We sell welding cells from a catalogue to small metalworking shops and training schools, and buy in the arm that stands in them. We want an arm of our own: a floor-mounted, six-axis arc welding robot arm.

1. Volume is 800 arms a year. Aim for a works cost of €9,000 each, without cabinet, torch or wire feeder.
2. It carries 12 kg on the tool flange, at up to 1,440 mm from the base's turning axis to the wrist centre.
3. It also carries a 6 kg wire feeder, near the elbow, on a bracket with four M6 screws on 40 x 60 mm.
4. The three large axes reach 200°/s and the wrist axes 350°/s, also when the wrist axes move together. The arm turns at least 150° each way on its base.
5. It returns to a weld point within ±0.1 mm.
6. A torch cable up to 45 mm thick runs inside the forearm and out through the tool flange. Our torches need a Ø62 mm pilot, a Ø50 mm opening, eight M4 threads on Ø56 mm and a Ø4 mm pin hole on the same circle.
7. The cell's plinth is 400 mm wide and 500 mm long, with four M16 anchors on a 260 mm square. The base and its sockets stay within it.
8. Mass is at most 160 kg. Customers lift the arm into place with slings.
9. Our cabinet has 200 V three-phase servo drives and 24 V brake outputs. The arm must not sag when power is cut. The three large axes need hard stops, and the arm must pass ISO 10218-1.
10. It works indoors among spatter and grinding dust. The three large joints are regreased in place.

**Design reasoning**

**1. The shoulder moment sets the materials**

The shoulder (J2) stands 150 mm in front of the turning axis (J1). The lower arm has 590 mm between its axes. The wrist centre lies 680 mm forward of and 180 mm above J3, so 703 mm from it. Together that gives 1,443 mm.

Stretched level, with estimated link masses, J2 must hold 9.81 × (12 × 1.38 + 3 × 1.30 + 7 × 1.00 + 14 × 0.62 + 12 × 0.30) = 390 N m. Its drive is rated at 412 N m. The lower arm, elbow, forearm and wrist are therefore cast in aluminium A356; iron would make those castings 2.7 times as heavy. The base is grey iron and the turret ductile iron, since J2 doesn't lift them.

**2. The J1 motor rides on the turret**

Beside the Ø222 mm reducer in the base, a 100 mm motor would reach 111 + 100 = 211 mm from the axis, and half the plinth is 200 mm. Behind the reducer it would take the sockets' place. So it stands in the open turret and drives an 81-tooth wheel through a 27-tooth pinion. Its top is at 178 + 205 = 383 mm, while the shoulder barrel's underside is at 420 − 86 = 334 mm. Setting the shoulder forward keeps the two apart. The hollow reducer leaves the middle free for a tube with a 44 mm bore, through which six cables rise.

**3. One lower arm, on the right**

A forked arm would need a second bearing at each end and a wider casting. A single arm hangs on the reducers' own bearings. The elbow steps back to the left, so the forearm runs in the robot's middle plane. That plane passes through both the J2 and the J3 reducer, and the load barely tilts them.

The arm is a closed box with 7.5 mm walls. At its slim part, 77 x 53 mm, the section modulus is about 28,000 mm³. Even J2's full peak of 1,029 N m gives only 37 MPa there, and sand-cast A356-T6 bears some 60 MPa in fatigue.

Each hub is clamped to its reducer by friction, and a diamond pin clocks it. At J2, eight M10 screws hold 8 × 45 kN × 0.15 × 46 mm = 2,480 N m. At J3, eight M8 screws hold 8 × 28 kN × 0.15 × 39 mm = 1,310 N m against a peak of 612. Steel rings spread the preload over the aluminium.

**4. A 50 mm way for the torch cable**

A J4 motor on the forearm's axis would block the cable. It lies beside the tube instead, and a toothed belt (64 to 90 teeth) turns a hollow shaft. This drives a strain wave reducer with a 70 mm bore. A fixed tube, 55 mm outside and 50 mm inside, guards the cable. The wrist motors' leads lie round it in about six loose turns, which take up J4's ±150°.

**5. The wrist motors sit in the fork**

With both motors at the elbow, two more drive tubes would have to fit between the 55 mm guard tube and the 70 mm bore, in 7.5 mm a side. With their bearings they don't fit without a larger reducer. So one 40 mm motor lies in each beam of the forked forearm. They sit about 0.6 m further out than at the elbow, so the price is 2 × 0.8 kg × 9.81 × 0.6 m = 9 N m at J2. The two gear cases are alike, and so are the two side covers.

Each motor turns a strain wave reducer through a small bevel pair. J5's reducer turns the wrist. J6's turns a bevel pinion on the J5 axis and, through it, a bevel ring on the hollow flange shaft, 38 to 47 teeth. Two shims set this lapped pair to 0.03 mm of play. At a wire tip 60 mm off the axis that is 0.03 × 60 / 35 = 0.05 mm.

**6. What each axis needs and gets**

"Motor" is its rated torque times the ratio, before losses. J3's need takes the masses above, each lever 0.59 m shorter.

| Axis | Needed, N m | Drive rated | Motor |
|---|---|---|---|
| J1 | acceleration only | 360 | 4.8 × 94.5 = 454 |
| J2 | 390 | 412 | 4.8 × 126 = 605 |
| J3 | 146 | 205 | 2.4 × 108 = 259 |
| J4 | 12 | 22 | 0.64 × 70.3 = 45 |
| J5 | 12 | 21 | 0.48 × 61.1 = 29 |
| J6 | load off its axis | 9.8 | 0.48 × 50.6 = 24 |

At full stretch the inertia about J1 is some 56 kg m². The peak of 1,080 N m then reaches 200°/s in about 0.2 s.

**7. Holding and stopping**

Every motor has a spring-applied brake. J1 to J3 end on polyurethane just beyond their ranges. At J1 the turret's wedge meets a steel fin that is screwed to the base. The fin carries the peak torque: 1,080 / 0.126 = 8.6 kN, 21 mm above its foot, makes 375 MPa, and quenched and tempered 42CrMo4 yields at 750. It is meant to bend in a harder crash and be replaced. J4 to J6 are limited by the controller alone.

**8. Where the cost aim decides**

- The only encoders are those in the motors. A second set at the outputs would add six sensors and their wiring.
- Large links are sand-cast round cores. At 800 a year a die for a hollow 740 mm arm isn't repaid, and its cable way would need a core in any case.

**Making**

- Sand castings: base, turret, lower arm, elbow, rear cover, forearm, side covers and wrist. They have 1.5° of draft on most walls and 2.5 mm of stock on most machined faces.
- Turning: J1 gear blanks, J1 grease cover, J4 shaft, forearm flange, flange shaft and its retainer, cable tube and tube bush. The J1 gears are hobbed and case-hardened.
- Laser cutting: flat covers and caps, socket plate, lifting plates, clamp rings, shims, the J1 pinion's end washer and the J1 fin.
- Sawing from drawn tube: the guard tube.
- Milling from bar: the wrist gear cases.
- Bought: motors, reducers, bearings, seals, bevel pairs, belt, pulleys and connectors.

**Assembly and service**

1. Screw the fin, reducer and grease cover to the base. Lay in the harness and close the underside while the base can still be turned over.
2. Fit the J1 wheel, turret, cable tube and J1 motor, then the J2 reducer and motor.
3. Screw on the lower arm, then the elbow with its J3 drive already in place.
4. Fit the J4 reducer with its hollow shaft, then the bearing, the large pulley, the motor, the small pulley and the belt.
5. Build the wrist into the forearm on the bench, shim the bevel pair, and screw the forearm to J4.
6. Put in the guard tube with the wrist's leads coiled on it. Connect, close, grease and zero.

J1 to J3 have nipples and outlet plugs on opposite sides. The J6 bevel gears have two plugs in the wrist. The wrist gear cases are reached by taking off a side cover.

**Check against the brief**

1. Cost: not costed. Motor encoders only, single-sided joints, sand castings and like pairs serve it. Whether they bring it to €9,000 has to be worked out from quotes before release.
2. 12 kg at 1,440 mm: the reach is met, at 1,443 mm. The load is to be tested: on estimated masses J2 has only 5 % in hand, and the cables come out of that. J5 allows the load's centre to lie about 75 mm in front of the flange, which costs J2 another 9 N m.
3. Wire feeder: the mounting is met. Carrying it with 12 kg at full stretch is missed. The feeder adds 6 × 9.81 × 0.77 = 45 N m, which makes 435 against 412. As drawn, the flange load must fall to about 10 kg there. To carry both, J2 must get a larger reducer before release, rated for more than 390 + 45 + 9 = 444 N m, as the cables come on top; mass and cost grow with it. Its size, and the wider shoulder barrel and arm hub that it needs, have still to be worked out.
4. Speed: met. J1 to J3 reach 260, 230 and 260°/s; J4 and J5 reach 470. J5 and J6 together at 350°/s ask 350 + 350 × 47/38 = 783°/s of the J6 reducer's output, and its limit is 866. J1 turns ±170°.
5. Repeatability: to be tested.
6. Torch cable and flange: sizes met, with a bore of at least 50 mm throughout. How a 45 mm cable bends at the ends of J5's travel is to be tested. The M4 threads have only 1 mm of steel on each side within the pilot, so the torque that they bear has still to be worked out.
7. Plinth: met, at 344 mm wide and about 410 mm long over the sockets, without the cabinet's plugs.
8. Mass: estimated at 140 kg, to be weighed. There are three sling points: a lug, a bracket and a thread for an M12 eyebolt. That the arm hangs level and steady from them isn't shown: its centre of mass must be found for the lifting pose.
9. Supply: met, with 200 V motors and 24 V brakes. Every motor has a brake, but holding without sag, stops at full speed and ISO 10218-1 are to be tested. The hard stop of J1 is missed, as its fin is too weak: at 260°/s and full stretch, with the feeder (5 kg m²), the load's centre 75 mm in front of the flange (3) and J1's own rotor and gears (about 9, as felt at J1), it must take up ½ × (56 + 5 + 3 + 9) × 4.54² = 752 J, for which it would fold by some 70° and could crack or let the wedge past. With this fin the arm can't pass ISO 10218-1 either, as that asks for stops that halt it at rated load and full speed. Before release this stop must be made strong enough for that energy, and still leave J1 its 150° each way. A thicker fin alone would stop the arm more sharply, so it has to be worked out how far the stop gives and with what force, for its screws, the wedge and the J2 reducer's bearing to hold. J2's stops are missed too: at 230°/s and full stretch they must take up ½ × 48 × 4.01² = 386 J, the rotor aside. Even over the full 10 mm of polyurethane that is 39 kN on one M12 screw, which holds some 11 kN by friction. They need more give and a stronger pin; J3's stops, at some 120 J, are to be calculated likewise. The model still has this weak fin and these J2 stops, and at J2 the reducer rated at 412 N m.
10. Regreasing: met for J1 to J3, though the outlets of J2 and J3 lie under the arm's hub caps. Sealing against dust and spatter: to be tested.

design.py (build123d, millimetres) builds the pieces and their assembly, and ends with product, the parts list, where each made piece names the folder of its shop programs. Its other words: bodies: what moves as one, the first standing still; joins: how the copies of a body hold; joints: a tree, each at 0 in the pose drawn; couples: gears, screws, belts and cables; cables: drawn only; order: each copy with the way it comes from, and how far; show: about six seconds of the product at work; stands: false if it is held, hung or bolted down; mounted: what a wall, door or bench holds; yearly: how many are made in a year; spec: the ratings, loads, sizes and flows of such a product; drives: what moves each axis; tools: tool points with their payload; unit: two parts of one bought reducer or screw. Part 1 of 5:

FILE: design.py
"""Six-axis arc welding robot with a hollow wrist: 12 kg at 1,440 mm.

Each link is drawn in its own frame with the lower arm upright and the forearm level: -y is forward, +x is the robot's left.
"""
import math
from bisect import bisect
from collections import defaultdict
from contextlib import contextmanager
from dataclasses import dataclass
from functools import cache
from itertools import accumulate
from types import SimpleNamespace as Sizes

from build123d import *


# ---------------------------------------------------------------- axes
SHOULDER_OUT, SHOULDER_UP = 150, 420  # J2, from the foot of J1
ARM, RISE, FOREARM, HAND = 590, 180, 680, 90  # J2 to J3, J3 up to J4, on to the wrist centre, on to the flange
POSE = {"J1": 0, "J2": -32, "J3": 6, "J4": 0, "J5": -88, "J6": 0}  # J2 counts forward, J3 and J5 upward
RANGE = {"J1": (-170, 170), "J2": (-90, 155), "J3": (-85, 150), "J4": (-150, 150), "J5": (-135, 90), "J6": (-210, 210)}
PAYLOAD = 12

# ---------------------------------------------------------------- shop sizes
STOCK, DRAFT = 2.5, 1.5  # on the machined faces of castings; degrees
SLIP, LEAD = 0.03, 0.5  # clearance of a pilot, taken off the spigot; lead-in chamfer
NIP = 0.15  # left open behind a clamping face, so that its screws bear on the bearing's ring
PITCH = {3: 0.5, 4: 0.7, 5: 0.8, 6: 1, 8: 1.25, 10: 1.5, 12: 1.75}
CLEAR = {3: 3.4, 4: 4.5, 5: 5.5, 6: 6.6, 8: 9, 10: 11}
COARSE = {3: 3.6, 5: 5.8}  # ISO 273 coarse, where a pilot locates the piece
HEAD = {3: 5.5, 4: 7, 5: 8.5, 6: 10, 8: 13, 10: 16, 12: 18}  # ISO 4762
SOCKET = {3: 2.5, 4: 3, 5: 4, 6: 5, 8: 6, 10: 8, 12: 10}
SINK = {3: 6, 4: 8, 5: 9.5, 6: 11, 8: 15}
CORD, CORD_SEAT, GROOVE_W = 2, 1.6, 2.6  # O-rings, squeezed by a fifth
FACE_RING, CARRIER_RING = 60, 134  # their bores
GREASE = Sizes(d=10, pitch=1, long=8, collar=14, nipple=5.5, sunk=3.5)  # M10 x 1 nipples and plugs; inlet and outlet lie on opposite sides of each set of gears
ZERO = Sizes(d=4, deep=5)  # each joint has a pair of reamed holes that line up at its zero, for a gauge with two pins; but for J2
SHIM = 0.5  # nominal; chosen in steps of 0.02 when the bevel pair is set

# ---------------------------------------------------------------- bought units
# AC servos. side, corner: the square flange, and across its corners; stator, brake, long: where each section ends; tail: the brake's width; step: how far out the shaft's shoulder stands
MAIN_MOTOR = Sizes(side=100, corner=130, pcd=115, screw=8, pilot=95, pilot_h=3, flange=12, stator=108, brake=160, long=205, tail=100, cap=62, shaft=19, step=5, out=40, key=6, key_l=20, kg=6.2)
TURRET_MOTOR = Sizes(**vars(MAIN_MOTOR) | {"stator": 96, "tail": 66, "cap": 52})  # the same with a slim, round brake
ELBOW_MOTOR = Sizes(side=80, corner=104, pcd=90, screw=6, pilot=70, pilot_h=3, flange=9, stator=72, brake=112, long=150, tail=80, cap=56, shaft=19, step=5, out=35, key=6, key_l=20, kg=3)
ROLL_MOTOR = Sizes(side=60, corner=80, pcd=70, screw=5, pilot=50, pilot_h=3, flange=8, stator=46, brake=74, long=92, tail=60, cap=0, shaft=14, step=10, out=30, key=5, key_l=12, kg=1.4)
WRIST_MOTOR = Sizes(side=40, corner=53, pcd=45, screw=3, pilot=30, pilot_h=2.5, flange=6, stator=64, brake=97, long=118, tail=40, cap=0, shaft=8, step=5, out=25, key=3, key_l=14, kg=0.8)
END_SCREW, END_TAP = 6, 16  # the thread in the end of a large motor's shaft
KEY_DEEP = {6: (3.5, 2.8), 5: (3, 2.3), 3: (1.8, 1.4)}  # DIN 6885: in the shaft, in the hub
LEAD_BOX = Sizes(w=46, h=22, long=46, sockets=(54, 68))  # under the J4 motor
TAIL_SOCKETS = [(11, -7), (11, 7)]  # in the end of a wrist motor
M23 = Sizes(d=23, pitch=1, nut=27, neck=21, deep=10, stand=22, high=14, tail=44)  # round sockets and their angled plugs
M12 = Sizes(d=12, pitch=1, nut=15, neck=12, deep=7, stand=17, high=9, tail=28)
M12_POWER, M8 = Sizes(d=12, pitch=1, nut=15, neck=12, deep=7, stand=9, tail=28), Sizes(d=8, pitch=1, nut=11, neck=9, deep=6, stand=9, tail=24)  # the small motors' sockets and straight plugs
MS32 = Sizes(d=50.8, pitch=1.41, nut=57, neck=42, deep=12, stand=23, high=22, tail=50, flange=57.2, t=3, holes=44.5, body=46, back=14)  # MIL-DTL-5015, shell 32
CONDUIT = Sizes(d=42, root=39, bore=35, rib=5, bend=34.5, thread=32, pitch=1.5, deep=10, way=26, cuff=10)  # size 36, from that plug to the arm's hub
# Cycloidal reducers, from the seat of the case: back and front of the case, face of the carrier
J1_RV = Sizes(od=222, flange=18, body=186, back=24, front=36, carrier=174, face=42, pcd=206, n=12, screw=8, out_pcd=154, out_n=12, out_start=15, out_screw=8, bore=84.06, ratio=32.5, kg=14.6)
J2_RV = Sizes(od=159, flange=20, body=136, back=24, front=36, carrier=118, face=42, pcd=147, n=12, screw=6, out_pcd=92, out_n=8, out_start=22.5, out_screw=10, bore=26, ratio=126, kg=6.3)
J3_RV = Sizes(od=133, flange=18, body=113, back=22, front=33, carrier=96, face=38, pcd=123, n=12, screw=5, out_pcd=78, out_n=8, out_start=22.5, out_screw=8, bore=26, ratio=108, kg=3.8)
RV_RACE = Sizes(w=10, inside=4, outside=3, seal=6, lip=1, groove=-5)  # their main bearings, from the carrier's diameter; the seal, and how much smaller its free lip is; the O-ring on the pilot
INPUT_GEAR = Sizes(hub=32, d=20, floor=-32.5, seat=-25, tip=-14)
CENTRE_SHAFT = Sizes(d=84, bore=58, top=56, gear=96, pcd=72, n=6, screw=5)  # the J1 reducer's hollow input
# The J4 strain wave unit, from the seat of its case; out, face: its output; back: the rear face of its hollow wave generator
ROLL = Sizes(od=138, flange=10, body=114, deep=16, pcd=126, n=8, screw=4, sink=4.5, out=115, face=12, out_pcd=108, out_n=6, out_screw=5, pilot=74, bore=70, back=13, in_pcd=86, in_n=6, in_screw=3, ratio=50)
WAVE = Sizes(od=74, flange=6, body=60, deep=18, out=50, face=20, nose=12, pcd=67, n=8, screw=3, out_pcd=22, out_n=6, out_screw=4, dowel_pcd=38, hub=14, hub_h=6.5, shaft=8, long=9, flat=3, ratio=50)  # size 17
SHAFT_BEARING = Sizes(d=75, od=95, w=10, land=4)  # 61815
CHEEK_BEARING = Sizes(d=60, od=76, w=8, land=2.5)
FLANGE_BEARING = Sizes(d=65, od=85, w=10, land=3)  # 71813, a matched pair back to back
FLANGE_SEAL, TUBE_SEAL = Sizes(d=70, od=80, w=5), Sizes(d=50, od=58, w=4)
GAP_SEAL = Sizes(d=50, od=54, w=3, seat=2.2, gap=0.3)  # its lip runs on the bevel ring's neck and shuts the gears off from the torch bore
BELT = Sizes(pitch=3, w=9, back=0.8, land=0.4, tooth=1.1, teeth=132)  # of J4, HTD 3M
PULLEY = Sizes(hub_l=7.5, flange=1.2, face=10.3, groove=1.3, screw=4)
PULLEYS = (Sizes(teeth=64, bore=ROLL_MOTOR.shaft, hub=22, key=ROLL_MOTOR.key, grams=100), Sizes(teeth=90, bore=SHAFT_BEARING.d, hub=83, key=0, grams=64))  # on the motor, on the J4 shaft
BEVEL = Sizes(module=1.5, pinion=38, ring=47, face=7.5, web=4, hub=71, backlash=0.015, pcd=58, turns=(45, 90, 135, 225, 270, 315), screw=3, sink=17)
INPUT_BEVEL = Sizes(module=1, face=4, backlash=0.04, hub=16, screw=4, teeth={"J5": (18, 22), "J6": (22, 18)})  # on the motor, in the wave generator; spiral teeth are drawn straight
MODULE, BACKLASH = 1.5, 0.06  # of each J1 spur gear
STOP = Sizes(d=42, bush=22, long=20, screw=12, screw_l=40, tap=24, seat=40, boss=28)  # J2 and J3: polyurethane on a steel bush, this far to the right
# Split grommets whose diaphragm closes round each cable; dome: how far it stands out; ways: (x, y, diameter)
TRUNKS = {"power": -6, "signal": 5}  # how far each lies behind the middle of the hubs
HARNESS = {"J1 power": (9, 60), "J2 power": (9, 0), "power": (11, 300), "signal": (9, 240), "J1 encoder": (6, 180), "J2 encoder": (6, 120)}  # diameter, and its place round the J1 tube
LEADS = {"J3 power": (-4.5, -4.5, 7), "J3 encoder": (4.5, -4.5, 5), "J4 power": (-4.5, 4, 5), "J4 encoder": (4.5, 4, 4)}  # y, z and diameter in the elbow's grommet
WRIST_LEADS = {"J5 power": (5, 170, 5, (-4, -3)), "J5 encoder": (4, 179, -4, (3, -4)), "J6 power": (5, 188, 184, (-3, 4)), "J6 encoder": (4, 197, 175, (4, 3))}  # diameter, where it enters and leaves the coil, its place in the duct
HARNESS_GROMMET = Sizes(bore=36, hole=42, lip=50, barb=50, wall=3, dome=7, ways=[(aside, 0, HARNESS[trunk][0]) for trunk, aside in TRUNKS.items()])
LEAD_GROMMET = Sizes(bore=30, hole=36, lip=44, barb=37.6, wall=6, dome=4, ways=list(LEADS.values()))
TUBE_GROMMET = Sizes(lip=56, t=3, deep=8, ring=13, twist=50, tight=2)  # closes the top of the J1 tube
HAN = Sizes(w=140, h=43, flange=4, cut_w=112, cut_h=35, holes=(130, 32), collar=(120, 37), high=29, back=22, module=14.7, poles=(3, 3, 6, 6, 6, 6))  # size 24B bulkhead housing
BUS_SOCKET = Sizes(thread=20, pitch=1.5, hexagon=4, back=18, body=17)
BATTERY = Sizes(w=18, h=56, deep=17, ears=66, ear_t=3)  # in a panel holder that opens from outside
EARTH_TAG = Sizes(d=8, t=0.8, long=16, barrel=4, at=(20, 156, 84), boss=16)  # on a bare boss of the base
DOWEL, RING_DOWEL = Sizes(d=6, long=14, stands=6, land=2), Sizes(d=3, long=10, stands=5, land=1)  # diamond pins: each only clocks a piece that a pilot centres
DOWEL_GRIP = 0.015  # how much a pin's shank is over its seat
HARNESS_CLIP = Sizes(bore=34, t=2.8, w=15, tab=2, hole=21, end=28, screw=6, x=-50)  # holds the bundle below the J1 tube
LEAD_CLIP = Sizes(bore=14, t=1.2, w=8, tab=1, hole=12.5, end=17, screw=4, y=-463)  # holds a wrist motor's leads behind their plugs
STUD_L, LOCK_WASHER, PLAIN_WASHER = 4, Sizes(bore=4.1, d=7.6, t=0.9), Sizes(bore=5.3, d=10, t=1)  # of the board's pillars; DIN 127 B; ISO 7089
HARNESS_TIE = Sizes(bore=22, t=1, w=7.6, pillar=9, stand=18)  # holds the two trunks behind the arm's hatch
LEAD_SLEEVE = Sizes(t=0.8, start=-22, end=-194)  # holds the wrist's leads on the guard tube, all through the J4 shaft
GREASE_LINE = Sizes(d=4, union=8, back=16, stud=6, body=10, high=6, out=18, r=65)  # from the socket plate to the floor of the J1 reducer

# ---------------------------------------------------------------- base
FOOT_R, FOOT_H, LUG_R = 172, 18, 19
ANCHORS, ANCHOR_D, ANCHOR_SEAT = 260, 18, 32  # four M16 on a square
FOOT_PIN_R, FOOT_PIN_D, FOOT_PIN_TURN = 172, 8, 11  # locating holes beside the anchors
BASE_R, BASE_TOP_R, BASE_H, BASE_WALL = 158, 151, 146, 10
DECK_Z, DECK_T = 78, 16
BOX_W, BOX_H, BOX_Y, BOX_WALL = 200, 122, 205, 8
PLATE = Sizes(w=194, h=108, t=4, z=64, window=(168, 84), rim=15, screws=[(x, z) for x in (-91, 0, 91) for z in (-48, 48)],
              power=(-9, 21.5), bus=(-2, -24), battery=(51, -22), grease=(74, 24))  # places count to the left and downward
BOARD = Sizes(w=40, h=62, t=1.6, at=(-47, -19), holes=(32, 54), stand=8)
J1_STOP = Sizes(y=126, z=96, t=20, foot=(60, 14), fin=12, high=46, root=3, screw=10, pitch=44, pad=7)  # a padded fin that bends in a crash and is replaced
GREASE_COVER = Sizes(d=220, t=4, body=196, deep=13, boss=66, boss_deep=14, room=9, n=6)  # under the J1 reducer
BASE_COVER = Sizes(d=313, t=3, recess=8, pcd=302)  # closes the underside

# ---------------------------------------------------------------- turret
DRUM_R, DRUM_WALL, DRUM_TOP = 150, 9, 240
RIM_R, RIM_Z, RIM_H = 155, 150, 15
FLOOR_Z, FLOOR_T, HUB_R, HUB_RECESS = 174, 14, 94, 4
GEAR_ROOM_D, GEAR_ROOM_Z, PINION_ROOM_D, PINION_ROOM_Z = 130, 152, 52, 127
J1_MOTOR_TURN, J1_MOTOR_Z, TURRET_SCREW_Z, PORT_SINK = 130, 178, 164, 1.5
J1_WHEEL = Sizes(teeth=81, w=16, recess=3, bore=60, sink=5.5)
J1_PINION = Sizes(teeth=27, w=18.5, hub=32, long=43.5)
WASHER = Sizes(d=24, t=2, recess=26, deep=8)  # holds a pinion on its shaft
J1_TUBE = Sizes(d=TUBE_SEAL.d, bore=44, seat=55, collar=60, collar_h=4, long=125)
BARREL_R, BARREL_RIGHT, BARREL_LEFT_R, BARREL_TAPER = 86, -20, 72, 22  # it narrows from that x to the motor's face
BARREL_BEVEL = Sizes(z=474, slope=41)  # over the motor
J2_SEAT_X, J2_MOTOR_X, J2_ROOM_X, J2_ROOM_D = 15, 88, 65, 128
# The shell that sweeps from the barrel down to the drum, level by level: z, its front as three points, its thickness, its back
TOWER = [(236, (-19, -146), (58, -135), (119, -87), 12, -42), (285, (-19, -154), (48, -151), (108, -125), 14, -50), (320, (-19, -170), (42, -172), (97, -158), 16, -56),
         (352, (-19, -199), (36, -201), (88, -187), 19, -62), (390, (-19, -226), (33, -224), (84, -213), 22, -68)]
TOWER_SIDE = 19
NOSE, NOSE_T, NOSE_ROOT = [(-156, -139), (-24, -139), (-24, -102), (-96, -102), (-136, -50), (-156, -108)], 12, -52
NOSE_EYE, NOSE_CLAMP = (-132, -112), (-133, -80)  # M12 for the third sling's eyebolt, M8 for the welding cable's clamp
J2_STOPS_AT, STOP_WEB = [(-109, 272), (-40, 354)], [(-70, 385, 8), (-72, 338, 10)]  # forward and back: y and z; the web that carries the second
J1_DOG = Sizes(plan=[(9.7, -137), (6.1, -114), (15, -106), (15, -90)], z=122, flare=(6, 20), flare_z=145)  # half of a wedge that is buttressed on hub and floor
EAR = Sizes(x=135, t=13, y=(-56, 8), top=296, boss_turn=-18, boss_w=48)
LUG = Sizes(t=8, z=260, y=-20, pitch=22, eye=(14, 54), eye_d=16, eye_r=21)
BRACKET = Sizes(x=156, z=222, foot=13, wing=(54, 50, 19), eye=(40, 18))  # the wide lifting bracket behind the J1 motor
ZERO_PAD = Sizes(w=14, long=32, x=-11, y=-144, z=532, pitch=20)  # on the barrel; it takes the gauge that zeroes J2
LABEL = Sizes(turn=277, w=38, h=36, z=205)

# ---------------------------------------------------------------- lower arm
ARM_MID, ARM_WALL = 56, 7.5  # the parting lies this far to the right of the robot's middle
# along the arm, front, back, inner and outer face (to the right), fullness
ARM_ROWS = [(-84, -84, 84, 29, 77, 6), (20, -85, 80, 29, 77, 6), (110, -77, 42, 27, 80, 4.5), (235, -76, 13, 27, 84, 4), (340, -70, 11, 29, 85, 4),
            (450, -58, 19, 33, 86, 4), (530, -58, 48, 38, 87, 4.5), (578, -67, 66, 40, 87, 6), (658, -68, 68, 40, 87, 6)]
LOWER_HUB = Sizes(s=0, rv=J2_RV, seat=J2_SEAT_X, recess=3, skirt=0, boss=140, web=15, pocket=112, cap=136, pcd=124, ring=(110, 72), screw_l=35)
UPPER_HUB = Sizes(s=ARM, rv=J3_RV, seat=0, recess=3, skirt=11, boss=124, web=12, pocket=94, cap=120, pcd=105, ring=(92, 60), screw_l=30)
CLAMP_T = 4  # steel rings spread the carrier screws' load over the aluminium
PAD_X, CAP_T = 89, 3  # caps and hatch lie in one plane
HATCH = Sizes(s=300, y=-31, long=120, r=26, window=15, screws=[(a, b) for a in (-20.5, 20.5) for b in (-50, 50)])
ARM_ZERO = Sizes(x=-26, y=-25, s=112, w=16, pitch=20)  # the pad that faces the turret's when the arm is upright
ARM_BOSSES = Sizes(d=20, screw=6, deep=8, inner=(-30, 9, 475), outer=[(-PAD_X, -22, 140), (-PAD_X, -19, 460)])  # for the welding cable's clamps

# ---------------------------------------------------------------- elbow
ELBOW_T, ELBOW_WALL, J3_MOTOR_X, J3_ROOM_X, J3_ROOM_D, J3_PAD = 62, 6, 68, 48, 106, 116
ELBOW_SIDE, CHIN = [(0, 0, 70), (-48, 100, 22), (-150, 100, 22)], [(-34, -54, 10), (-10, -66, 10)]  # outlines are bands round circles: y, z, radius
ELBOW_NECK, NECK_X = [(-68, 108, 20), (-64, 160, 16), (-152, 160, 16), (-150, 108, 20)], 45
LOBE, LOBE_X, LID_T = [(-84, 116, 33), (-78, 152, 24), (-148, 152, 24), (-140, 116, 33)], 90, 5
LID_SCREWS, LID_SOCKET = [(-67, 99), (-67, 163), (-159, 163), (-157, 99)], (-100, 130)
TUBE_R, TUBE_FRONT, TUBE_REAR = 47.5, -176, -42
COLLAR = Sizes(r=ROLL.od / 2, long=18, cone=29, bore=96)  # round the J4 reducer
MOTOR_WALL = Sizes(t=10, flat=50.5, play=1, reach=24, corner=14)  # the J4 motor stands on its front; it slides by the play to tension the belt
DUCT = Sizes(at=(-56, 34), d=18, r=15, long=26)  # takes the wrist's leads past the belt
LEAD_OUT = (-60, 72)
J3_STOP_AT, J3_BUFFER = (-26.5, 91), Sizes(d=32, long=30, plate=2, stud=8, stud_l=10, x=-56, y=-122, z=81)  # up, and down
FEEDER = Sizes(z=56, ribs=(-132, -72), w=16, long=56, pitch=40, screw=6, deep=10)  # the wire feeder's bracket stands on two ribs on the tube
ROLL_SHAFT = Sizes(d=79, flange=93, t=4, spigot=2, past=20)  # hollow, from the wave generator back to the pulley
ROLL_FLANGE = Sizes(r=68, t=10, spigot=3, pcd=85, n=8, screw=5, sink=5.5, edge=2)  # between the reducer's output and the forearm
GUARD = Sizes(d=55, bore=50, end=413)  # the torch cable's tube
TUBE_BUSH = Sizes(od=60, start=405, long=13, lip=4, play=0.3, boss=70, cored=56)  # carries the tube's end and closes the forearm
REAR_COVER = Sizes(r=56, rim=7, low=27, high=58, wall=4, hub=66, hub_z=44, stop=54, ear=7, screws=[(84, -46.5), (84, 46.5), (-62, -8)])  # over the J4 belt

# ---------------------------------------------------------------- forearm
# forward from J3, half width, half height, the facet on each corner
ROOT_ROWS = [(206, 44, 42, 24), (285, 47, 43, 4), (385, 47, 43, 4), (438, 70, 37, 4), (472, 70, 36, 4)]
ROOT_ROOM = [(216, 38, 37.5, 20), (285, 41.5, 37.5, 3), (386, 41.5, 37.5, 3), (430, 58, 32.5, 3), (446, 52, 31, 3)]
ROOT_COLLAR = Sizes(r=49, end=208, tip=(41, 280), bore=18)  # a cone runs from it into the flats
FORK, FORK_FACE = Sizes(head=48, r=39, back=-471, blend=60), Sizes(y=-580, size=(304, 104, 0))
FORK_X, FORK_GAP, FORK_RIM, POCKET_X, SEAT_X = 72, 53.5, 7, 58, 60
GAP_START, GAP_WALL = 422, 4.5
LEAD_WAY, LEAD_WAY_H = [(46, -432, 7), (64, -451, 7)], 16  # from the root into each motor's pocket: x, y, radius
FORK_ZERO = Sizes(x=-63, z=51, w=12)
# Each wrist motor lies along its beam, on a gear case that caps the reducer. axis: its height over the reducer's face; nose: from the J5 axis to its flange
GEAR_CASE = Sizes(r=39.5, skirt=5.7, t=4, w=41, high=33, axis=13, nose=45, corner=2, room=28, room_h=26, way=24, tap=7)
COVER = Sizes(h=31.5, wall=3.5, lean=12, edge=5, seat=5, boss=16, notch=10, screws=[(y, z) for z in (-32, 32) for y in range(-626, -493, 44)])

# ---------------------------------------------------------------- wrist and flange; depths run from the wrist centre toward the flange
WRIST_X, YOKE_X, YOKE_FLOOR, CHEEK = 50.5, 25.5, 16, [(0, 0, 44), (-52, 0, 22)]
RING_R, RING_TOP_R, RING_START, RING_END = 56, 42, 34, 76
RING_ROOM, RING_ROOM_START, BEARING_START, SHAFT_END = 76, 20, 52, 49
RING_PORT, CHEEK_ZERO_X = 43, -35
PINION_CAVE, PINION_CAVE_X, WRIST_WEB, END_CAP = 64, 28, 9, Sizes(d=30, t=2.5)
TOOL = Sizes(bore=50, pilot=62, pilot_h=5, pcd=56, n=8, screw=4, deep=8, pin=4, pin_deep=6)  # the torch flange of hollow-wrist welding arms: 8 x M4 and a 4 H7 pin hole on 56
NOSE_RING = Sizes(r=WRIST_X, t=8, lip=3, pcd=93, n=6, sink=3.5)


# ================================================================ ways of drawing
UP = (Align.CENTER, Align.CENTER, Align.MIN)
WAYS = {"+X": (1, 0, 0), "-X": (-1, 0, 0), "+Y": (0, 1, 0), "-Y": (0, -1, 0), "+Z": (0, 0, 1), "-Z": (0, 0, -1)}
FLIP = Rot(180, 0, 0)


def facing(way, x=0, y=0, z=0):
    """A frame at (x, y, z) whose z looks that way. Its x is the link's y if it looks along x, else the link's x."""
    return Plane((x, y, z), (0, 1, 0) if way[1] == "X" else (1, 0, 0), WAYS[way]).location


def up(z):
    return Pos(0, 0, z)


def polar(r, angle):
    return r * math.cos(math.radians(angle)), r * math.sin(math.radians(angle))


def ring(pcd, n, start=0):
    return [polar(pcd / 2, start + 360 * k / n) for k in range(n)]


def corners(w, h):
    return [(a * w / 2, b * h / 2) for a in (-1, 1) for b in (-1, 1)]


def sided(spots, side):
    """(y, z) spots as seen in a frame that looks to the left (1) or to the right (-1)."""
    return [(y, side * z, *rest) for y, z, *rest in spots]


def outline(points, plane=Plane.XY):
    """A sketch through points; a third number rounds that corner."""
    with BuildSketch() as sketch:
        with BuildLine():
            Polyline(*[p[:2] for p in points], close=True)
        make_face()
        for p in points:
            if len(p) > 2:
                fillet(sketch.vertices().sort_by_distance((p[0], p[1], 0))[0], p[2])
    return plane.location * sketch.sketch


def band_points(circles, inset=0.0):
    """For each circle (x, y, r), taken anticlockwise: where a taut band round them all meets it, lies midway and leaves it."""
    ways = [math.atan2(b[1] - a[1], b[0] - a[0]) - math.acos((a[2] - b[2]) / math.dist(a[:2], b[:2])) for a, b in zip(circles, [*circles[1:], circles[0]])]
    arcs = [(a, a + (b - a) % math.tau / 2, b) for a, b in zip([ways[-1], *ways], ways)]
    return [[(x + (r - inset) * math.cos(t), y + (r - inset) * math.sin(t)) for t in arc] for (x, y, r), arc in zip(circles, arcs)]


def band(circles, inset=0.0):
    """The sketch inside that band."""
    arcs = band_points(circles, inset)
    with BuildSketch() as sketch:
        with BuildLine():
            for arc, following in zip(arcs, [*arcs[1:], arcs[0]]):
                ThreePointArc(*arc)
                Line(arc[2], following[0])
        make_face()
    return sketch.sketch


def slab(sketch, at, height, draft=0.0, edge=0.0):
    """The sketch raised from the frame (sunk, if height is negative), with draft and a rounded far edge."""
    with BuildPart() as part:
        extrude(sketch, amount=abs(height), dir=(0, 0, math.copysign(1, height)), taper=draft)
        if edge:
            fillet(part.faces().filter_by(Plane.XY).sort_by(Axis.Z)[-1 if height > 0 else 0].edges(), edge)
    return at * part.part


def turned(profile, at=Location()):
    """A profile of (radius, height) swept round the frame's z."""
    with BuildPart() as part:
        revolve(outline(profile, Plane.XZ), Axis.Z)
    return at * part.part


def disc(d, z0, z1, at=Location(), draft=0.0):
    """A round body from z0 to z1 that narrows toward z1 by its draft."""
    return turned([(0, z0), (d / 2, z0), (d / 2 - abs(z1 - z0) * math.tan(math.radians(draft)), z1), (0, z1)], at)


def broken(profile, size=LEAD):
    """The profile with a chamfer at each corner that is marked by a third item: True, or the chamfer's size."""
    out = []
    for before, p, after in zip([profile[-1], *profile], profile, [*profile[1:], profile[0]]):
        c = 0 if len(p) < 3 else size if p[2] is True else p[2]
        out += [tuple(u + (v - u) * c / math.dist(p[:2], q[:2]) for u, v in zip(p[:2], q[:2])) for q in (before, after)] if c else [p[:2]]
    return out


def block(w, h, z0, z1, at=Location(), r=0.0, draft=0.0):
    with BuildSketch() as sketch:
        RectangleRounded(w, h, r) if r else Rectangle(w, h)
    return slab(sketch.sketch, at * up(z0), z1 - z0, draft)


def built(*added, less=()):
    """One part from the bodies that make it and those that are taken out of it."""
    with BuildPart() as part:
        add(added)
        if less:
            add(less, mode=Mode.SUBTRACT)
    return part.part


def section(x, y0, y1, z0, z1, n, mid, slope):
    """A link's outline across X. n: 2 is an ellipse, 6 nearly square. Both halves lean in from mid by slope, the draft."""
    y, half, edges = (y0 + y1) / 2, (y1 - y0) / 2, []
    for high in (z1 - mid, z0 - mid):
        lean = min(slope * abs(high), 0.6 * half)
        turns = [k * math.pi / 400 for k in range(401)]
        rise = [abs(math.sin(t)) ** (2 / n) if 0 < k < 400 else 0 for k, t in enumerate(turns)]
        fine = [Vector(x, y + (half - lean * r) * math.copysign(abs(math.cos(t)) ** (2 / n), math.cos(t)), mid + high * r) for t, r in zip(turns, rise)]
        run = [0, *accumulate((b - a).length for a, b in zip(fine, fine[1:]))]
        spots = [(bisect(run, s := run[-1] * k / 12) - 1, s) for k in range(1, 12)]
        points = [fine[0], *(fine[i] + (fine[i + 1] - fine[i]) * ((s - run[i]) / (run[i + 1] - run[i])) for i, s in spots), fine[-1]]
        ways = [Vector(0, -lean, way * high).normalized() * (run[-1] / 12) for way in (1, -1)]
        edges.append(Edge.make_spline(points, ways, parameters=list(range(13)), scale=False))
    return Wire(edges)


def barrel(row, depth):
    """Rows that close a link's end as a barrel about Z."""
    x, y0, y1, z0, z1, n, mid = row
    y, shares = (y0 + y1) / 2, (0.12, 0.2, 0.3, 0.4, 0.5, 0.6, 0.7, 0.8, 0.87, 0.93, 0.97, 0.99, 1)
    return [(x + depth * (1 - math.sqrt(1 - f * f)), y + (y0 - y) * f, y + (y1 - y) * f, *(mid + (z - mid) * (1 - (1 - f) ** 4 * 0.5) for z in (z0, z1)), n, mid) for f in shares]


def even(rows):
    """Rows at even steps, on curves that pass through the given ones and never overshoot them."""
    steps = [math.hypot(b[0] - a[0], max(abs(v - u) for u, v in zip(a[1:5], b[1:5]))) for a, b in zip(rows, rows[1:])]
    rates = [[(v - u) / h for u, v in zip(a, b)] for a, b, h in zip(rows, rows[1:], steps)]
    slopes = [rates[0], *([2 * p * q / (p + q) if p * q > 0 else 0 for p, q in zip(a, b)] for a, b in zip(rates, rates[1:])), rates[-1]]
    out, count = [], min(max(round(sum(steps) / 15), 16), 44)
    for i in range(count):
        s, k = i * sum(steps) / (count - 1), 0
        while k < len(steps) - 1 and s > steps[k]:
            s, k = s - steps[k], k + 1
        t, h = s / steps[k], steps[k]
        out.append([(1 + 2 * t) * (1 - t) ** 2 * a + t * (1 - t) ** 2 * h * p + t * t * (3 - 2 * t) * b + t * t * (t - 1) * h * q for a, b, p, q in zip(rows[k], rows[k + 1], slopes[k], slopes[k + 1])])
    return out


def lofted(rows, at, wall=0.0, ends=None):
    """A smooth solid through rows (x, y0, y1, z0, z1, n, mid); with wall, the room inside it. ends: the radii of the barrels that close it."""
    rows = [(r[0], r[1] + wall, r[2] - wall, r[3] + wall, r[4] - wall, *r[5:]) for r in rows]
    rows = even([*barrel(rows[0], ends[0]), *rows[1:-1], *barrel(rows[-1], -ends[1])[::-1]] if ends else rows)
    near = [(rows[max(k - 1, 0)], rows[min(k + 1, len(rows) - 1)]) for k in range(len(rows))]
    steep = [min(math.hypot(1, max(abs(b[1] - a[1]), abs(b[2] - a[2])) / (b[0] - a[0])), 4) for a, b in near]
    return Solid.make_loft([at * section(*r, math.tan(math.radians(DRAFT)) * s) for r, s in zip(rows, steep)])


def gap_half(teeth, r, backlash, module=MODULE):
    """Half the angle of an involute tooth gap at radius r."""
    pressure, pitch_r = math.radians(20), module * teeth / 2
    at_r = math.acos(min(pitch_r * math.cos(pressure) / r, 1))
    return math.pi / (2 * teeth) + backlash / (2 * pitch_r) - (math.tan(pressure) - pressure) + (math.tan(at_r) - at_r)


def tooth_gaps(teeth, z0, z1, backlash):
    """What the hob takes out of a spur gear; a tooth stands on +x."""
    pitch_r = MODULE * teeth / 2
    root, radii = pitch_r - 1.25 * MODULE, [pitch_r + k * MODULE for k in (-0.9, 0.1, 1.1)]
    flank = [(r * math.cos(gap_half(teeth, r, backlash)), r * math.sin(gap_half(teeth, r, backlash))) for r in radii]
    other, foot = [(x, -y) for x, y in flank], max(flank[0][1] - 0.28 * MODULE, 0.1)
    with BuildPart() as gap:
        with BuildSketch(Plane.XY.offset(z0)):
            with BuildLine():
                ThreePointArc(*flank)
                ThreePointArc(*other)
                Line(flank[2], other[2])
                Polyline(flank[0], (root, foot), (root, -foot), other[0])
            make_face()
        extrude(amount=z1 - z0)
    return [Rot(0, 0, 360 * (k + 0.5) / teeth) * gap.part for k in range(teeth)]


# ================================================================ machined features: each lies in a frame whose z looks out of the metal
@dataclass(frozen=True)
class Flat:
    """A faced patch: a disc of diameter size (open inside hole), or a rectangle (w, h, corner radius)."""
    note: str
    at: Location
    size: object
    hole: float = 0
    stock: float = STOCK

    def bodies(self):
        return [block(*self.size[:2], 0, self.stock + 1, self.at, self.size[2]) if isinstance(self.size, tuple) else disc(self.size, 0, self.stock + 1, self.at)]


@dataclass(frozen=True)
class Bore:
    """Steps of (diameter, depth), each narrower than the last. fits: the diameters held to H7, each with a lead-in; cored: the hole that is there before."""
    note: str
    at: Location
    steps: list
    fits: tuple = ()
    cored: float = 0
    stock: float = 0

    def profile(self):
        points, top = [(0, self.stock + 0.1)], self.stock + 0.1
        for k, (d, depth) in enumerate(self.steps):
            mouth = top if k else 0
            points += [*([] if k else [(d / 2 + LEAD, top)]), (d / 2 + LEAD, mouth), (d / 2, mouth - LEAD)] if d in self.fits else [(d / 2, top)]
            points.append((d / 2, top := -depth))
        return [*points, (0, top)]

    def bodies(self):
        return [turned(self.profile(), self.at)]


@dataclass(frozen=True)
class Holes:
    """Drilled holes; tapped if they have a pitch. sink: a counterbore (diameter, depth); stock: metal that may stand above the frame; jig: reamed as deep as drilled."""
    note: str
    at: Location
    spots: list
    d: float
    depth: float
    pitch: float = 0
    through: bool = True
    sink: tuple = None
    reamed: bool = False
    stock: float = 0
    jig: bool = False

    @property
    def drill(self):
        return {6.75: 6.8, 10.25: 10.2}.get(self.d - self.pitch, round(self.d - (0.2 if self.reamed else self.pitch), 2))

    @property
    def drilled(self):
        return self.depth + (0 if self.through else 3 * self.pitch if self.pitch else 1)

    def bodies(self):
        r, top = self.d / 2, self.stock + 0.1
        mouth = [(self.sink[0] / 2, top), (self.sink[0] / 2, -self.sink[1]), (r, -self.sink[1])] if self.sink else [(r, top)]
        point = self.drill / 2 * math.tan(math.radians(20))
        ledge = [(r, -self.drilled)] if self.jig else [(r, -self.depth), (self.drill / 2, -self.depth), (self.drill / 2, -self.drilled)]
        foot = [(r, -self.depth - 0.1), (0, -self.depth - 0.1)] if self.through else [*ledge, (0, -self.drilled - point)]
        hole = turned([(0, top), *mouth, *foot]) if self.depth else disc(self.sink[0], top, -self.sink[1])
        return [self.at * Pos(*spot) * hole for spot in self.spots]

    def threads(self):
        return [{"male": False, "d": self.d, "pitch": self.pitch, "from": point(self.at, *spot, 0), "to": point(self.at, *spot, -self.depth)} for spot in self.spots]


def tapped(note, at, spots, d, depth, through=False, **more):
    return Holes(note, at, spots, d, depth, PITCH[d], through, **more)


def grease_port(note, at, depth, spot=(0, 0), **more):
    return Holes(note, at, [spot], GREASE.d, depth, GREASE.pitch, **more)


def zero_hole(axis, at, spots=((0, 0),), stock=1, jig=False):
    return Holes(f"{axis} zero", at, list(spots), ZERO.d, ZERO.deep, through=False, reamed=True, stock=stock, jig=jig)


def dowel_seats(note, at, spots, dowel=DOWEL):
    """In the piece that the dowels are pressed into."""
    return Holes(note, at, spots, dowel.d, dowel.long - dowel.stands, through=False, reamed=True)


def dowel_holes(note, at, spots, dowel=DOWEL):
    """In the piece that slides on to them."""
    return Holes(note, at, spots, dowel.d, dowel.stands + 1, through=False, reamed=True)


def bodies_of(cuts):
    return [body for cut in cuts for body in cut.bodies()]


def point(at, *xyz):
    return [round(v, 4) for v in (at * Pos(*xyz)).position]


def heading(at, way=(0, 0, 1)):
    return [round(v, 6) for v in ((at * Pos(*way)).position - at.position).normalized()]


def motor_seat(name, at, motor, wall):
    """Pilot, O-ring seat and shaft hole for a motor that looks into a grease room."""
    return Bore(f"{name} motor pilot", at, [(motor.pilot, motor.pilot_h), (FACE_RING + 2 * CORD, motor.pilot_h + CORD_SEAT), (PINION_ROOM_D, wall)], (motor.pilot,))


# ================================================================ where the drives sit, each in its link's frame
J1_AT = Rot(0, 0, J1_MOTOR_TURN) * up(DECK_Z)
J1_CENTRES = MODULE * (J1_WHEEL.teeth + J1_PINION.teeth) / 2
J1_MOTOR_AT = Rot(0, 0, J1_MOTOR_TURN) * Pos(J1_CENTRES, 0, J1_MOTOR_Z)
CARRIER_Z = DECK_Z + J1_RV.face
J2_AT, J2_MOTOR_AT = facing("-X", J2_SEAT_X, -SHOULDER_OUT, SHOULDER_UP), facing("+X", J2_MOTOR_X, -SHOULDER_OUT, SHOULDER_UP)
J3_AT, J3_MOTOR_AT = facing("-X"), facing("+X", J3_MOTOR_X)
J4_AT, REAR_AT = facing("-Y", 0, TUBE_FRONT, RISE), facing("+Y", 0, TUBE_REAR, RISE)
ROOT_START = ROLL.face + ROLL_FLANGE.t - TUBE_FRONT  # the forearm begins this far in front of J3
ROOT_AT = facing("+Y", 0, -ROOT_START, 0)
PLATE_AT = facing("+Y", 0, BOX_Y, PLATE.z)
SIDES = {"J5": 1, "J6": -1}


def side_frame(side, x, y=0, z=0):
    return facing("+X" if side > 0 else "-X", side * x, y, z)


def pitch_radii():
    return [pulley.teeth * BELT.pitch / math.tau for pulley in PULLEYS]


def belt_centres():
    """The distance of the two pulleys at which the stock belt is taut."""
    r1, r2 = pitch_radii()
    runs = BELT.teeth * BELT.pitch - math.pi * (r1 + r2)
    return (runs + math.sqrt(runs**2 - 8 * (r1 - r2) ** 2)) / 4


J4_CENTRES, J4_MOTOR_Y = belt_centres(), TUBE_REAR - MOTOR_WALL.t
J4_MOTOR_AT = facing("-Y", J4_CENTRES, J4_MOTOR_Y, RISE)


def motor_holes(motor):
    return ring(motor.pcd, 4, 45)


def case_holes(rv):
    return ring(rv.pcd, rv.n, 180 / rv.n)


def carrier_holes(rv):
    return ring(rv.out_pcd, rv.out_n, rv.out_start)


def carrier_dowel(rv):
    return [(-rv.out_pcd / 2, 0)]


# ================================================================ base
FOOT_PINS = [polar(FOOT_PIN_R, a + way * FOOT_PIN_TURN) for a, way in ((45, -1), (135, 1), (225, -1), (315, 1))]
J1_STOP_AT, J1_STOP_SCREWS = Pos(0, J1_STOP.y, J1_STOP.z), [(way * J1_STOP.pitch / 2, 0) for way in (1, -1)]
EARTH_AT = facing("+Y", *EARTH_TAG.at) * Rot(0, 0, -90)
BASE_COVER_SCREWS, GREASE_COVER_SCREWS = ring(BASE_COVER.pcd, 4, 45), ring(J1_RV.pcd, GREASE_COVER.n)
UNDER_DECK_AT = J1_AT * up(-DECK_T) * FLIP
BASE_CUTS = [
    Flat("foot", facing("-Z", 0, (BOX_Y - FOOT_R) / 2), (2 * FOOT_R + 30, FOOT_R + BOX_Y + 30, 0)),
    Holes("anchor holes", facing("-Z"), corners(ANCHORS, ANCHORS), ANCHOR_D, FOOT_H),
    Holes("locating holes", facing("-Z"), sided(FOOT_PINS, -1), FOOT_PIN_D, FOOT_H, reamed=True),
    Bore("cover recess", facing("-Z"), [(BASE_COVER.d + 1, BASE_COVER.recess)], cored=2 * (BASE_R - BASE_WALL - 9)),
    tapped("cover screws", facing("-Z", z=BASE_COVER.recess), BASE_COVER_SCREWS, 4, 9),
    Holes("anchor seats", up(FOOT_H), corners(ANCHORS, ANCHORS), ANCHOR_D, 0, sink=(ANCHOR_SEAT, 1.5)),
    Flat("reducer seat", J1_AT, J1_RV.od + 6, J1_RV.body - 2 * STOCK),
    Bore("reducer pilot", J1_AT, [(J1_RV.body, DECK_T + 1)], (J1_RV.body,), J1_RV.body - 2 * STOCK),
    tapped("reducer screws", J1_AT, case_holes(J1_RV), J1_RV.screw, DECK_T, True),
    Flat("stop seat", J1_STOP_AT, (J1_STOP.foot[0] + 3, J1_STOP.t + 3, 5)),
    tapped("stop screws", J1_STOP_AT, J1_STOP_SCREWS, J1_STOP.screw, 19),
    Flat("grease cover seat", UNDER_DECK_AT, GREASE_COVER.d + 6, J1_RV.body - 2 * STOCK),
    tapped("grease cover screws", UNDER_DECK_AT, GREASE_COVER_SCREWS, 5, 10),
    Flat("socket plate seat", PLATE_AT * Pos(0, PLATE.z - BOX_H / 2), (BOX_W + 30, BOX_H + 30, 0), stock=STOCK + 1.5),
    tapped("socket plate screws", PLATE_AT, PLATE.screws, 5, 10),
    Flat("earth seat", EARTH_AT, EARTH_TAG.boss + 2),
    tapped("earth screw", EARTH_AT, [(0, 0)], 4, 8),
    zero_hole("J1", facing("-X", -BASE_TOP_R - 1, 0, BASE_H - 16), jig=True),
]


@cache
def base_outside():
    lugs = corners(ANCHORS, ANCHORS)
    with BuildPart() as base:
        with BuildSketch() as foot:
            for lug in lugs:
                add(band([(0, 0, FOOT_R), (*lug, LUG_R)]))
        add(slab(foot.sketch, up(-STOCK), FOOT_H + STOCK, DRAFT))
        inner, pad = BASE_TOP_R - BASE_WALL, J1_RV.od / 2 + 1
        add(turned([(0, 0), (BASE_R + 6, 0), (BASE_R + 6, FOOT_H), (BASE_R, FOOT_H + 0.01, 4), (BASE_TOP_R + 1, BASE_H - 10, 8), (BASE_TOP_R - 3, BASE_H, 3), (inner + 2, BASE_H, 1.5),
                    (inner, DECK_Z - 2, 5), (pad + 1, DECK_Z - 2), (pad, DECK_Z + STOCK), (0, DECK_Z + STOCK)]))
        with BuildPart(mode=Mode.PRIVATE) as box:
            add(block(BOX_W + 4, BOX_Y, -STOCK, BOX_H, Pos(0, BOX_Y / 2 + STOCK + 1.5), 0, 1))
            fillet(box.edges().filter_by(Axis.Y).group_by(Axis.Z)[-1], 9)
            add(disc(2 * inner + 10, -10, BASE_H), mode=Mode.SUBTRACT)
        add(box.part.solids().sort_by(SortBy.VOLUME)[-1])
        near, end = J1_STOP.y - 1, J1_STOP.pitch / 2 + 1
        add(slab(band([(-end, near, 10), (end, near, 10), (end, inner - 4, 8), (-end, inner - 4, 8)]), up(DECK_Z - 3), J1_STOP.z - DECK_Z + 3 + STOCK, DRAFT))
    return base.part


@cache
def base_rooms():
    """Under the deck, the reducer's bore, and the socket box with its window."""
    low, inside, pad = DECK_Z - DECK_T, BASE_R - BASE_WALL, GREASE_COVER.d / 2 + 1
    with BuildPart() as rooms:
        add(turned([(0, -30), (inside - 9, -30), (inside - 8, 10), (inside, 20, 6), (inside - 3, low, 6), (pad + 1, low), (pad, low - STOCK),
                    (J1_RV.body / 2 - STOCK, low - STOCK), (J1_RV.body / 2 - STOCK, DECK_Z + 20), (0, DECK_Z + 20)]))
        with BuildPart(mode=Mode.PRIVATE) as box:
            add(block(BOX_W - 2 * BOX_WALL, BOX_H - 2 * BOX_WALL - 4, -BOX_Y + 60, -PLATE.rim, facing("+Y", 0, BOX_Y, BOX_H / 2 + 2), 14))
            add([disc(2 * BASE_TOP_R + 2, low - STOCK - 0.5, BASE_H), disc(EARTH_TAG.boss + 2, -10, STOCK, EARTH_AT, 5)], mode=Mode.SUBTRACT)
        add(box.part)
        add(block(*PLATE.window, -PLATE.rim - 1, 40, PLATE_AT, 10))
    return rooms.part


@cache
def make_base():
    with BuildPart() as base:
        add(base_outside())
        add(base_rooms(), mode=Mode.SUBTRACT)
        add(bodies_of(BASE_CUTS), mode=Mode.SUBTRACT)
    return base.part


J1_STOP_HOLES = Holes("screws", facing("+Y", 0, J1_STOP.foot[1], J1_STOP.t / 2), J1_STOP_SCREWS, CLEAR[J1_STOP.screw], J1_STOP.foot[1])


@cache
def make_j1_stop():
    (long, foot), fin = J1_STOP.foot, J1_STOP.fin / 2
    half = [(long / 2, 0, 1), (long / 2, foot, 1), (fin, foot, J1_STOP.root), (fin, J1_STOP.high, 1)]
    with BuildPart() as stop:
        extrude(outline([*half, *[(-x, y, r) for x, y, r in half[::-1]]]), amount=J1_STOP.t)
        add(J1_STOP_HOLES.bodies(), mode=Mode.SUBTRACT)
    return stop.part


CLIP_HOLE = (HARNESS_CLIP.x, -HARNESS_CLIP.hole)
# The grease cover hangs from z = 0: an O-ring seals it on the reducer's pilot, a lip seal on the cable tube
GREASE_COVER_PROFILE = broken([(J1_RV.body / 2 + CORD_SEAT, 0), (GREASE_COVER.d / 2, 0, True), (GREASE_COVER.d / 2, -GREASE_COVER.t, True), (GREASE_COVER.body / 2, -GREASE_COVER.t),
                               (GREASE_COVER.body / 2, -GREASE_COVER.deep, 1), (GREASE_COVER.boss / 2 + 2, -GREASE_COVER.deep), (GREASE_COVER.boss / 2, -GREASE_COVER.boss_deep),
                               (TUBE_SEAL.od / 2 - 2, -GREASE_COVER.boss_deep), (TUBE_SEAL.od / 2 - 2, -GREASE_COVER.room - TUBE_SEAL.w),
                               (TUBE_SEAL.od / 2, -GREASE_COVER.room - TUBE_SEAL.w), (TUBE_SEAL.od / 2, -GREASE_COVER.room, True), (J1_RV.body / 2 + SLIP, -GREASE_COVER.room),
                               (J1_RV.body / 2 + SLIP, -GROOVE_W, 0.3), (J1_RV.body / 2 + CORD_SEAT, -GROOVE_W)])
GREASE_COVER_HOLES = [Holes("screws", Location(), GREASE_COVER_SCREWS, CLEAR[5], GREASE_COVER.t),
                      tapped("J1 grease inlet", up(-GREASE_COVER.room), [polar(GREASE_LINE.r, -J1_MOTOR_TURN)], GREASE_LINE.stud, GREASE_COVER.deep - GREASE_COVER.room, True)]


@cache
def make_j1_grease_cover():
    with BuildPart() as cover:
        revolve(outline(GREASE_COVER_PROFILE, Plane.XZ), Axis.Z)
        add(bodies_of(GREASE_COVER_HOLES), mode=Mode.SUBTRACT)
    return cover.part


@cache
def make_base_cover():
    with BuildPart() as cover:
        Cylinder(BASE_COVER.d / 2, BASE_COVER.t, align=UP)
        with Locations(*BASE_COVER_SCREWS):
            Hole(CLEAR[4] / 2)
        with Locations(CLIP_HOLE):
            Hole(CLEAR[6] / 2)
    return cover.part


HAN_HOLES = [(PLATE.power[0] + u, PLATE.power[1] + v) for u, v in corners(*HAN.holes)]
BOARD_HOLES = [(BOARD.at[0] + v, BOARD.at[1] + u) for u, v in corners(*BOARD.holes)]
BATTERY_HOLES = [(PLATE.battery[0] + way * BATTERY.ears / 2, PLATE.battery[1]) for way in (-1, 1)]
PLATE_TAPS = [tapped("power socket screws", up(PLATE.t), HAN_HOLES, 4, PLATE.t, True), tapped("board and battery", up(PLATE.t), BOARD_HOLES + BATTERY_HOLES, 3, PLATE.t, True),
              Holes("bus socket", up(PLATE.t), [PLATE.bus], BUS_SOCKET.thread, PLATE.t, BUS_SOCKET.pitch), grease_port("J1 grease nipple", up(PLATE.t), PLATE.t, PLATE.grease)]

@cache
def make_socket_plate():
    with BuildPart() as plate:
        with BuildSketch():
            RectangleRounded(PLATE.w, PLATE.h, 7)
            with Locations(PLATE.power):
                RectangleRounded(HAN.cut_w, HAN.cut_h, 3, mode=Mode.SUBTRACT)
            with Locations(PLATE.battery):
                RectangleRounded(BATTERY.h + 1, BATTERY.w + 1, 3, mode=Mode.SUBTRACT)
            with Locations(*PLATE.screws):
                Circle(CLEAR[5] / 2, mode=Mode.SUBTRACT)
        extrude(amount=PLATE.t)
        add(bodies_of(PLATE_TAPS), mode=Mode.SUBTRACT)
    return plate.part


@cache
def make_encoder_board():
    with BuildPart() as board:
        with BuildSketch():
            Rectangle(BOARD.w, BOARD.h)
            with GridLocations(*BOARD.holes, 2, 2):
                Circle(1.6, mode=Mode.SUBTRACT)
        extrude(amount=BOARD.t)
    return board.part


# ================================================================ turret
TURRET_SCREWS = [spot for k, spot in enumerate(carrier_holes(J1_RV)) if k not in (0, 4, 5, 11)]  # none over the pinion or under the tower
HUB_AT = Rot(0, 0, J1_MOTOR_TURN) * up(CARRIER_Z - HUB_RECESS) * FLIP
FLOOR_AT = Rot(0, 0, J1_MOTOR_TURN) * up(FLOOR_Z)
J1_OUTLET, J2_INLET, J3_INLET = polar(48, -80), (59, 0), (49, 0)
BARREL_AT = J2_AT * up(J2_SEAT_X - BARREL_RIGHT)
J2_STOPS = [facing("-X", -STOP.seat, *spot) for spot in J2_STOPS_AT]
NOSE_AT = up(DRUM_TOP - 0.5)
ZERO_PAD_AT = Pos(ZERO_PAD.x, ZERO_PAD.y, ZERO_PAD.z)
LUG_HOLES = [(-LUG.pitch, 0), (0, 0)]
LUG_AT, BRACKET_AT = facing("+X", EAR.x, LUG.y, LUG.z), Rot(0, 0, J1_MOTOR_TURN) * facing("+X", BRACKET.x, 0, BRACKET.z)
BRACKET_HOLES = [(way * LUG.pitch / 2, 0) for way in (-1, 1)]
TURRET_CUTS = [
    Flat("hub face", HUB_AT, 2 * HUB_R + 4, GEAR_ROOM_D - 2 * STOCK),
    Bore("carrier pilot and gear room", HUB_AT, [(J1_RV.carrier, HUB_RECESS), (CARRIER_RING + 2 * CORD, HUB_RECESS + CORD_SEAT), (GEAR_ROOM_D, GEAR_ROOM_Z - CARRIER_Z + HUB_RECESS),
                                                 (J1_TUBE.seat, FLOOR_Z - CARRIER_Z + HUB_RECESS + 1)], (J1_RV.carrier, J1_TUBE.seat), J1_TUBE.seat - 2 * STOCK),
    Holes("carrier screws", HUB_AT * up(-HUB_RECESS), sided(TURRET_SCREWS, -1), CLEAR[8], J1_MOTOR_Z + STOCK - CARRIER_Z),
    dowel_seats("carrier dowel", HUB_AT * up(-HUB_RECESS), carrier_dowel(J1_RV)),
    Flat("J1 motor seat", J1_MOTOR_AT, (MAIN_MOTOR.side + 2, MAIN_MOTOR.side + 2, 15)),
    motor_seat("J1", J1_MOTOR_AT, MAIN_MOTOR, J1_MOTOR_Z - PINION_ROOM_Z),
    tapped("J1 motor screws", J1_MOTOR_AT, motor_holes(MAIN_MOTOR), MAIN_MOTOR.screw, 16),
    Holes("carrier screw seats", FLOOR_AT, TURRET_SCREWS, CLEAR[8], 0, sink=(SINK[8], FLOOR_Z - TURRET_SCREW_Z), stock=J1_MOTOR_Z - FLOOR_Z),
    Holes("cable tube collar", FLOOR_AT, [(0, 0)], J1_TUBE.seat, 0, sink=(J1_TUBE.collar + 0.5, J1_TUBE.collar_h), stock=1),
    grease_port("J1 grease outlet", FLOOR_AT, FLOOR_Z - GEAR_ROOM_Z, J1_OUTLET, sink=(GREASE.collar + 2, PORT_SINK)),
    tapped("eyebolt thread", NOSE_AT, [NOSE_EYE], 12, NOSE_T + 1, True, sink=(32, PORT_SINK), stock=1),
    tapped("clamp thread", NOSE_AT, [NOSE_CLAMP], 8, NOSE_T + 1, True),
    *[Flat(f"{way} stop seat", at, STOP.boss + 2) for way, at in zip(("forward", "back"), J2_STOPS)],
    tapped("stop screws", facing("-X", -STOP.seat), sided(J2_STOPS_AT, -1), STOP.screw, STOP.tap),
    Flat("zeroing pad", ZERO_PAD_AT, (ZERO_PAD.w + 10, ZERO_PAD.long + 12, 10)),
    tapped("gauge screws", ZERO_PAD_AT, [(0, way * ZERO_PAD.pitch / 2) for way in (1, -1)], 5, 10),
    Holes("gauge pin", ZERO_PAD_AT, [(0, 0)], ZERO.d, 8, through=False, reamed=True),
    Flat("J2 motor seat", J2_MOTOR_AT, 2 * BARREL_LEFT_R + 4, PINION_ROOM_D - 2 * STOCK),
    motor_seat("J2", J2_MOTOR_AT, MAIN_MOTOR, J2_MOTOR_X - J2_ROOM_X + 1),
    tapped("J2 motor screws", J2_MOTOR_AT, motor_holes(MAIN_MOTOR), MAIN_MOTOR.screw, 15),  # blind: the grease lies behind them
    grease_port("J2 grease inlet", J2_MOTOR_AT, J2_MOTOR_X - J2_ROOM_X, J2_INLET),
    Flat("lug seat", facing("+X", EAR.x, sum(EAR.y) / 2, EAR.top - 20), (EAR.y[1] - EAR.y[0] + 24, 60, 10)),
    tapped("lug screws", LUG_AT, LUG_HOLES, 8, EAR.t + 1, True),
    Flat("barrel face", BARREL_AT, 2 * BARREL_R + 4, J2_RV.od - 2 * STOCK),
    Bore("J2 reducer seat", BARREL_AT, [(J2_RV.od + 1.5, J2_SEAT_X - BARREL_RIGHT), (J2_RV.body, J2_SEAT_X - BARREL_RIGHT + J2_RV.back + 1)], (J2_RV.body,), J2_ROOM_D),
    tapped("J2 reducer screws", J2_AT, case_holes(J2_RV), J2_RV.screw, 12),
    tapped("bracket screws", BRACKET_AT, BRACKET_HOLES, 8, BRACKET.x - DRUM_R + DRUM_WALL + 1, True),
    zero_hole("J1", facing("-X", -RIM_R, 0, RIM_Z + RIM_H / 2), jig=True),
]


def tower_section(z, right, middle, left, wall, back):
    """A curved front with a free edge on the left, and a deep wall on the right."""
    edge, wall_x = Vector(*left) + (Vector(*left) - Vector(*middle)).normalized().rotate(Axis.Z, 110) * wall, right[0] + TOWER_SIDE
    with BuildSketch() as sketch:
        with BuildLine():
            ThreePointArc(right, middle, left)
            Line(left, edge)
            ThreePointArc(edge, (middle[0] - 3, middle[1] + wall), (wall_x, right[1] + wall))
            Polyline((wall_x, right[1] + wall), (wall_x, back), (right[0], back), right)
        make_face()
    return up(z) * sketch.sketch


def shoulder_barrel():
    left = BARREL_RIGHT - J2_MOTOR_X - STOCK
    bevel = Pos(J2_MOTOR_X, -SHOULDER_OUT, BARREL_BEVEL.z) * Rot(0, BARREL_BEVEL.slope, 0)
    return built(turned([(0, STOCK), (BARREL_R, STOCK), (BARREL_R, BARREL_RIGHT - BARREL_TAPER, 300), (BARREL_LEFT_R, left, 5), (0, left)], BARREL_AT),
                 less=[block(2 * BARREL_R, 2 * BARREL_R, 0, BARREL_R, bevel)])


@cache
def turret_drum():
    """The turntable with its hub, bosses and stop dog."""
    low, inner, hub_z = FLOOR_Z - FLOOR_T, DRUM_R - DRUM_WALL, CARRIER_Z - HUB_RECESS
    room, bore = GEAR_ROOM_D / 2 - STOCK, J1_TUBE.seat / 2 - STOCK
    with BuildPart() as drum:
        add(turned([(RIM_R, RIM_Z), (RIM_R - 0.4, RIM_Z + RIM_H, 2), (DRUM_R, RIM_Z + RIM_H + 2, 2), (DRUM_R - 1.3, DRUM_TOP, 3), (inner + 0.5, DRUM_TOP, 2), (inner - 1, FLOOR_Z, 3), (bore, FLOOR_Z),
                    (bore - 0.5, GEAR_ROOM_Z - STOCK), (room - 1, GEAR_ROOM_Z - STOCK, 3), (room, hub_z - STOCK), (HUB_R - 1, hub_z - STOCK), (HUB_R, low, 6), (inner + 2, low, 4), (inner + 3, RIM_Z)]))
        with BuildPart(mode=Mode.PRIVATE) as boss:
            add(disc(PINION_ROOM_D + 14, low + 1 - J1_MOTOR_Z, hub_z + 1 - J1_MOTOR_Z, J1_MOTOR_AT, DRAFT))
            add(disc(2 * room + 4, hub_z, FLOOR_Z), mode=Mode.SUBTRACT)
        add(boss.part)
        add(block(MAIN_MOTOR.side + 0.5, MAIN_MOTOR.side + 0.5, FLOOR_Z - J1_MOTOR_Z - 1, STOCK, J1_MOTOR_AT, 14, 3))
        add(slab(outline([(*p, 2) for p in [*J1_DOG.plan, *[(-x, y) for x, y in J1_DOG.plan[::-1]]]]), up(low + 1), J1_DOG.z - low - 1, DRAFT))
        (neck, root), tip = J1_DOG.flare, J1_DOG.plan[0][1] + 2
        add(slab(outline([(neck, J1_DOG.flare_z), (root, low + 1), (-root, low + 1), (-neck, J1_DOG.flare_z)]), facing("-Y", 0, tip), tip + HUB_R - 6))
        for turn, face, width, top in ((EAR.boss_turn, RIM_R - 0.7, EAR.boss_w, DRUM_TOP - 1), (J1_MOTOR_TURN, BRACKET.x, 2 * LUG.pitch + 4, DRUM_TOP - 1)):
            add(block(face - inner - 2, width, RIM_Z + 2, top, Rot(0, 0, turn) * Pos((face + inner + 2) / 2, 0), 3))
        add(block(LABEL.w, LABEL.h, -4, 1.5, Rot(0, 0, LABEL.turn) * facing("+X", DRUM_R - 1, 0, LABEL.z), 4))
        add(block(EAR.t + 1, EAR.y[1] - EAR.y[0], FLOOR_Z - 1, DRUM_TOP + 7, Pos(EAR.x - EAR.t / 2 - 0.5, sum(EAR.y) / 2), 4))
        add(block(EAR.y[1] - EAR.y[0], EAR.top - DRUM_TOP - 6, -EAR.t - 1, STOCK, facing("+X", EAR.x, sum(EAR.y) / 2, (EAR.top + DRUM_TOP + 6) / 2 + 0.5), 10))
        add(block(DRUM_R - EAR.x + 2, EAR.y[1] - EAR.y[0] - 26, FLOOR_Z - 1, DRUM_TOP - 2, Pos((EAR.x + DRUM_R) / 2 - 6, sum(EAR.y) / 2 + 10), 3))
    return drum.part


@cache
def turret_outside():
    with BuildPart() as turret:
        add(turret_drum())
        sections = [tower_section(*row) for row in TOWER]
        loft(sections)
        extrude(sections[0], amount=TOWER[0][0] - FLOOR_Z + 1, dir=(0, 0, -1))
        add(shoulder_barrel())
        add(slab(outline([(*p, 6) for p in NOSE]), up(DRUM_TOP - 0.5 - NOSE_T), NOSE_T, 0, 3))  # the nose and its gusset
        tip, front = NOSE[0]
        add(slab(outline([(tip + 3, DRUM_TOP - 6), (tip + 3, DRUM_TOP - NOSE_T - 3), (NOSE_ROOT - 22, RIM_Z + RIM_H + 2), (NOSE_ROOT, RIM_Z + RIM_H + 2), (NOSE_ROOT, DRUM_TOP - 6)]), facing("-Y", 0, front + 2), -NOSE_T))
        add(slab(band([(*J2_STOPS_AT[1], STOP.boss / 2 + 6), *STOP_WEB]), facing("+X", BARREL_RIGHT + 0.5), TOWER_SIDE + 1))
        add([disc(STOP.boss + 8, -BARREL_RIGHT - STOP.seat - 3, STOCK, at, 8) for at in J2_STOPS])
        add(block(ZERO_PAD.w + 1, ZERO_PAD.long + 1, SHOULDER_UP + BARREL_R - ZERO_PAD.z - 4, STOCK, ZERO_PAD_AT, 3, 1))
    return turret.part
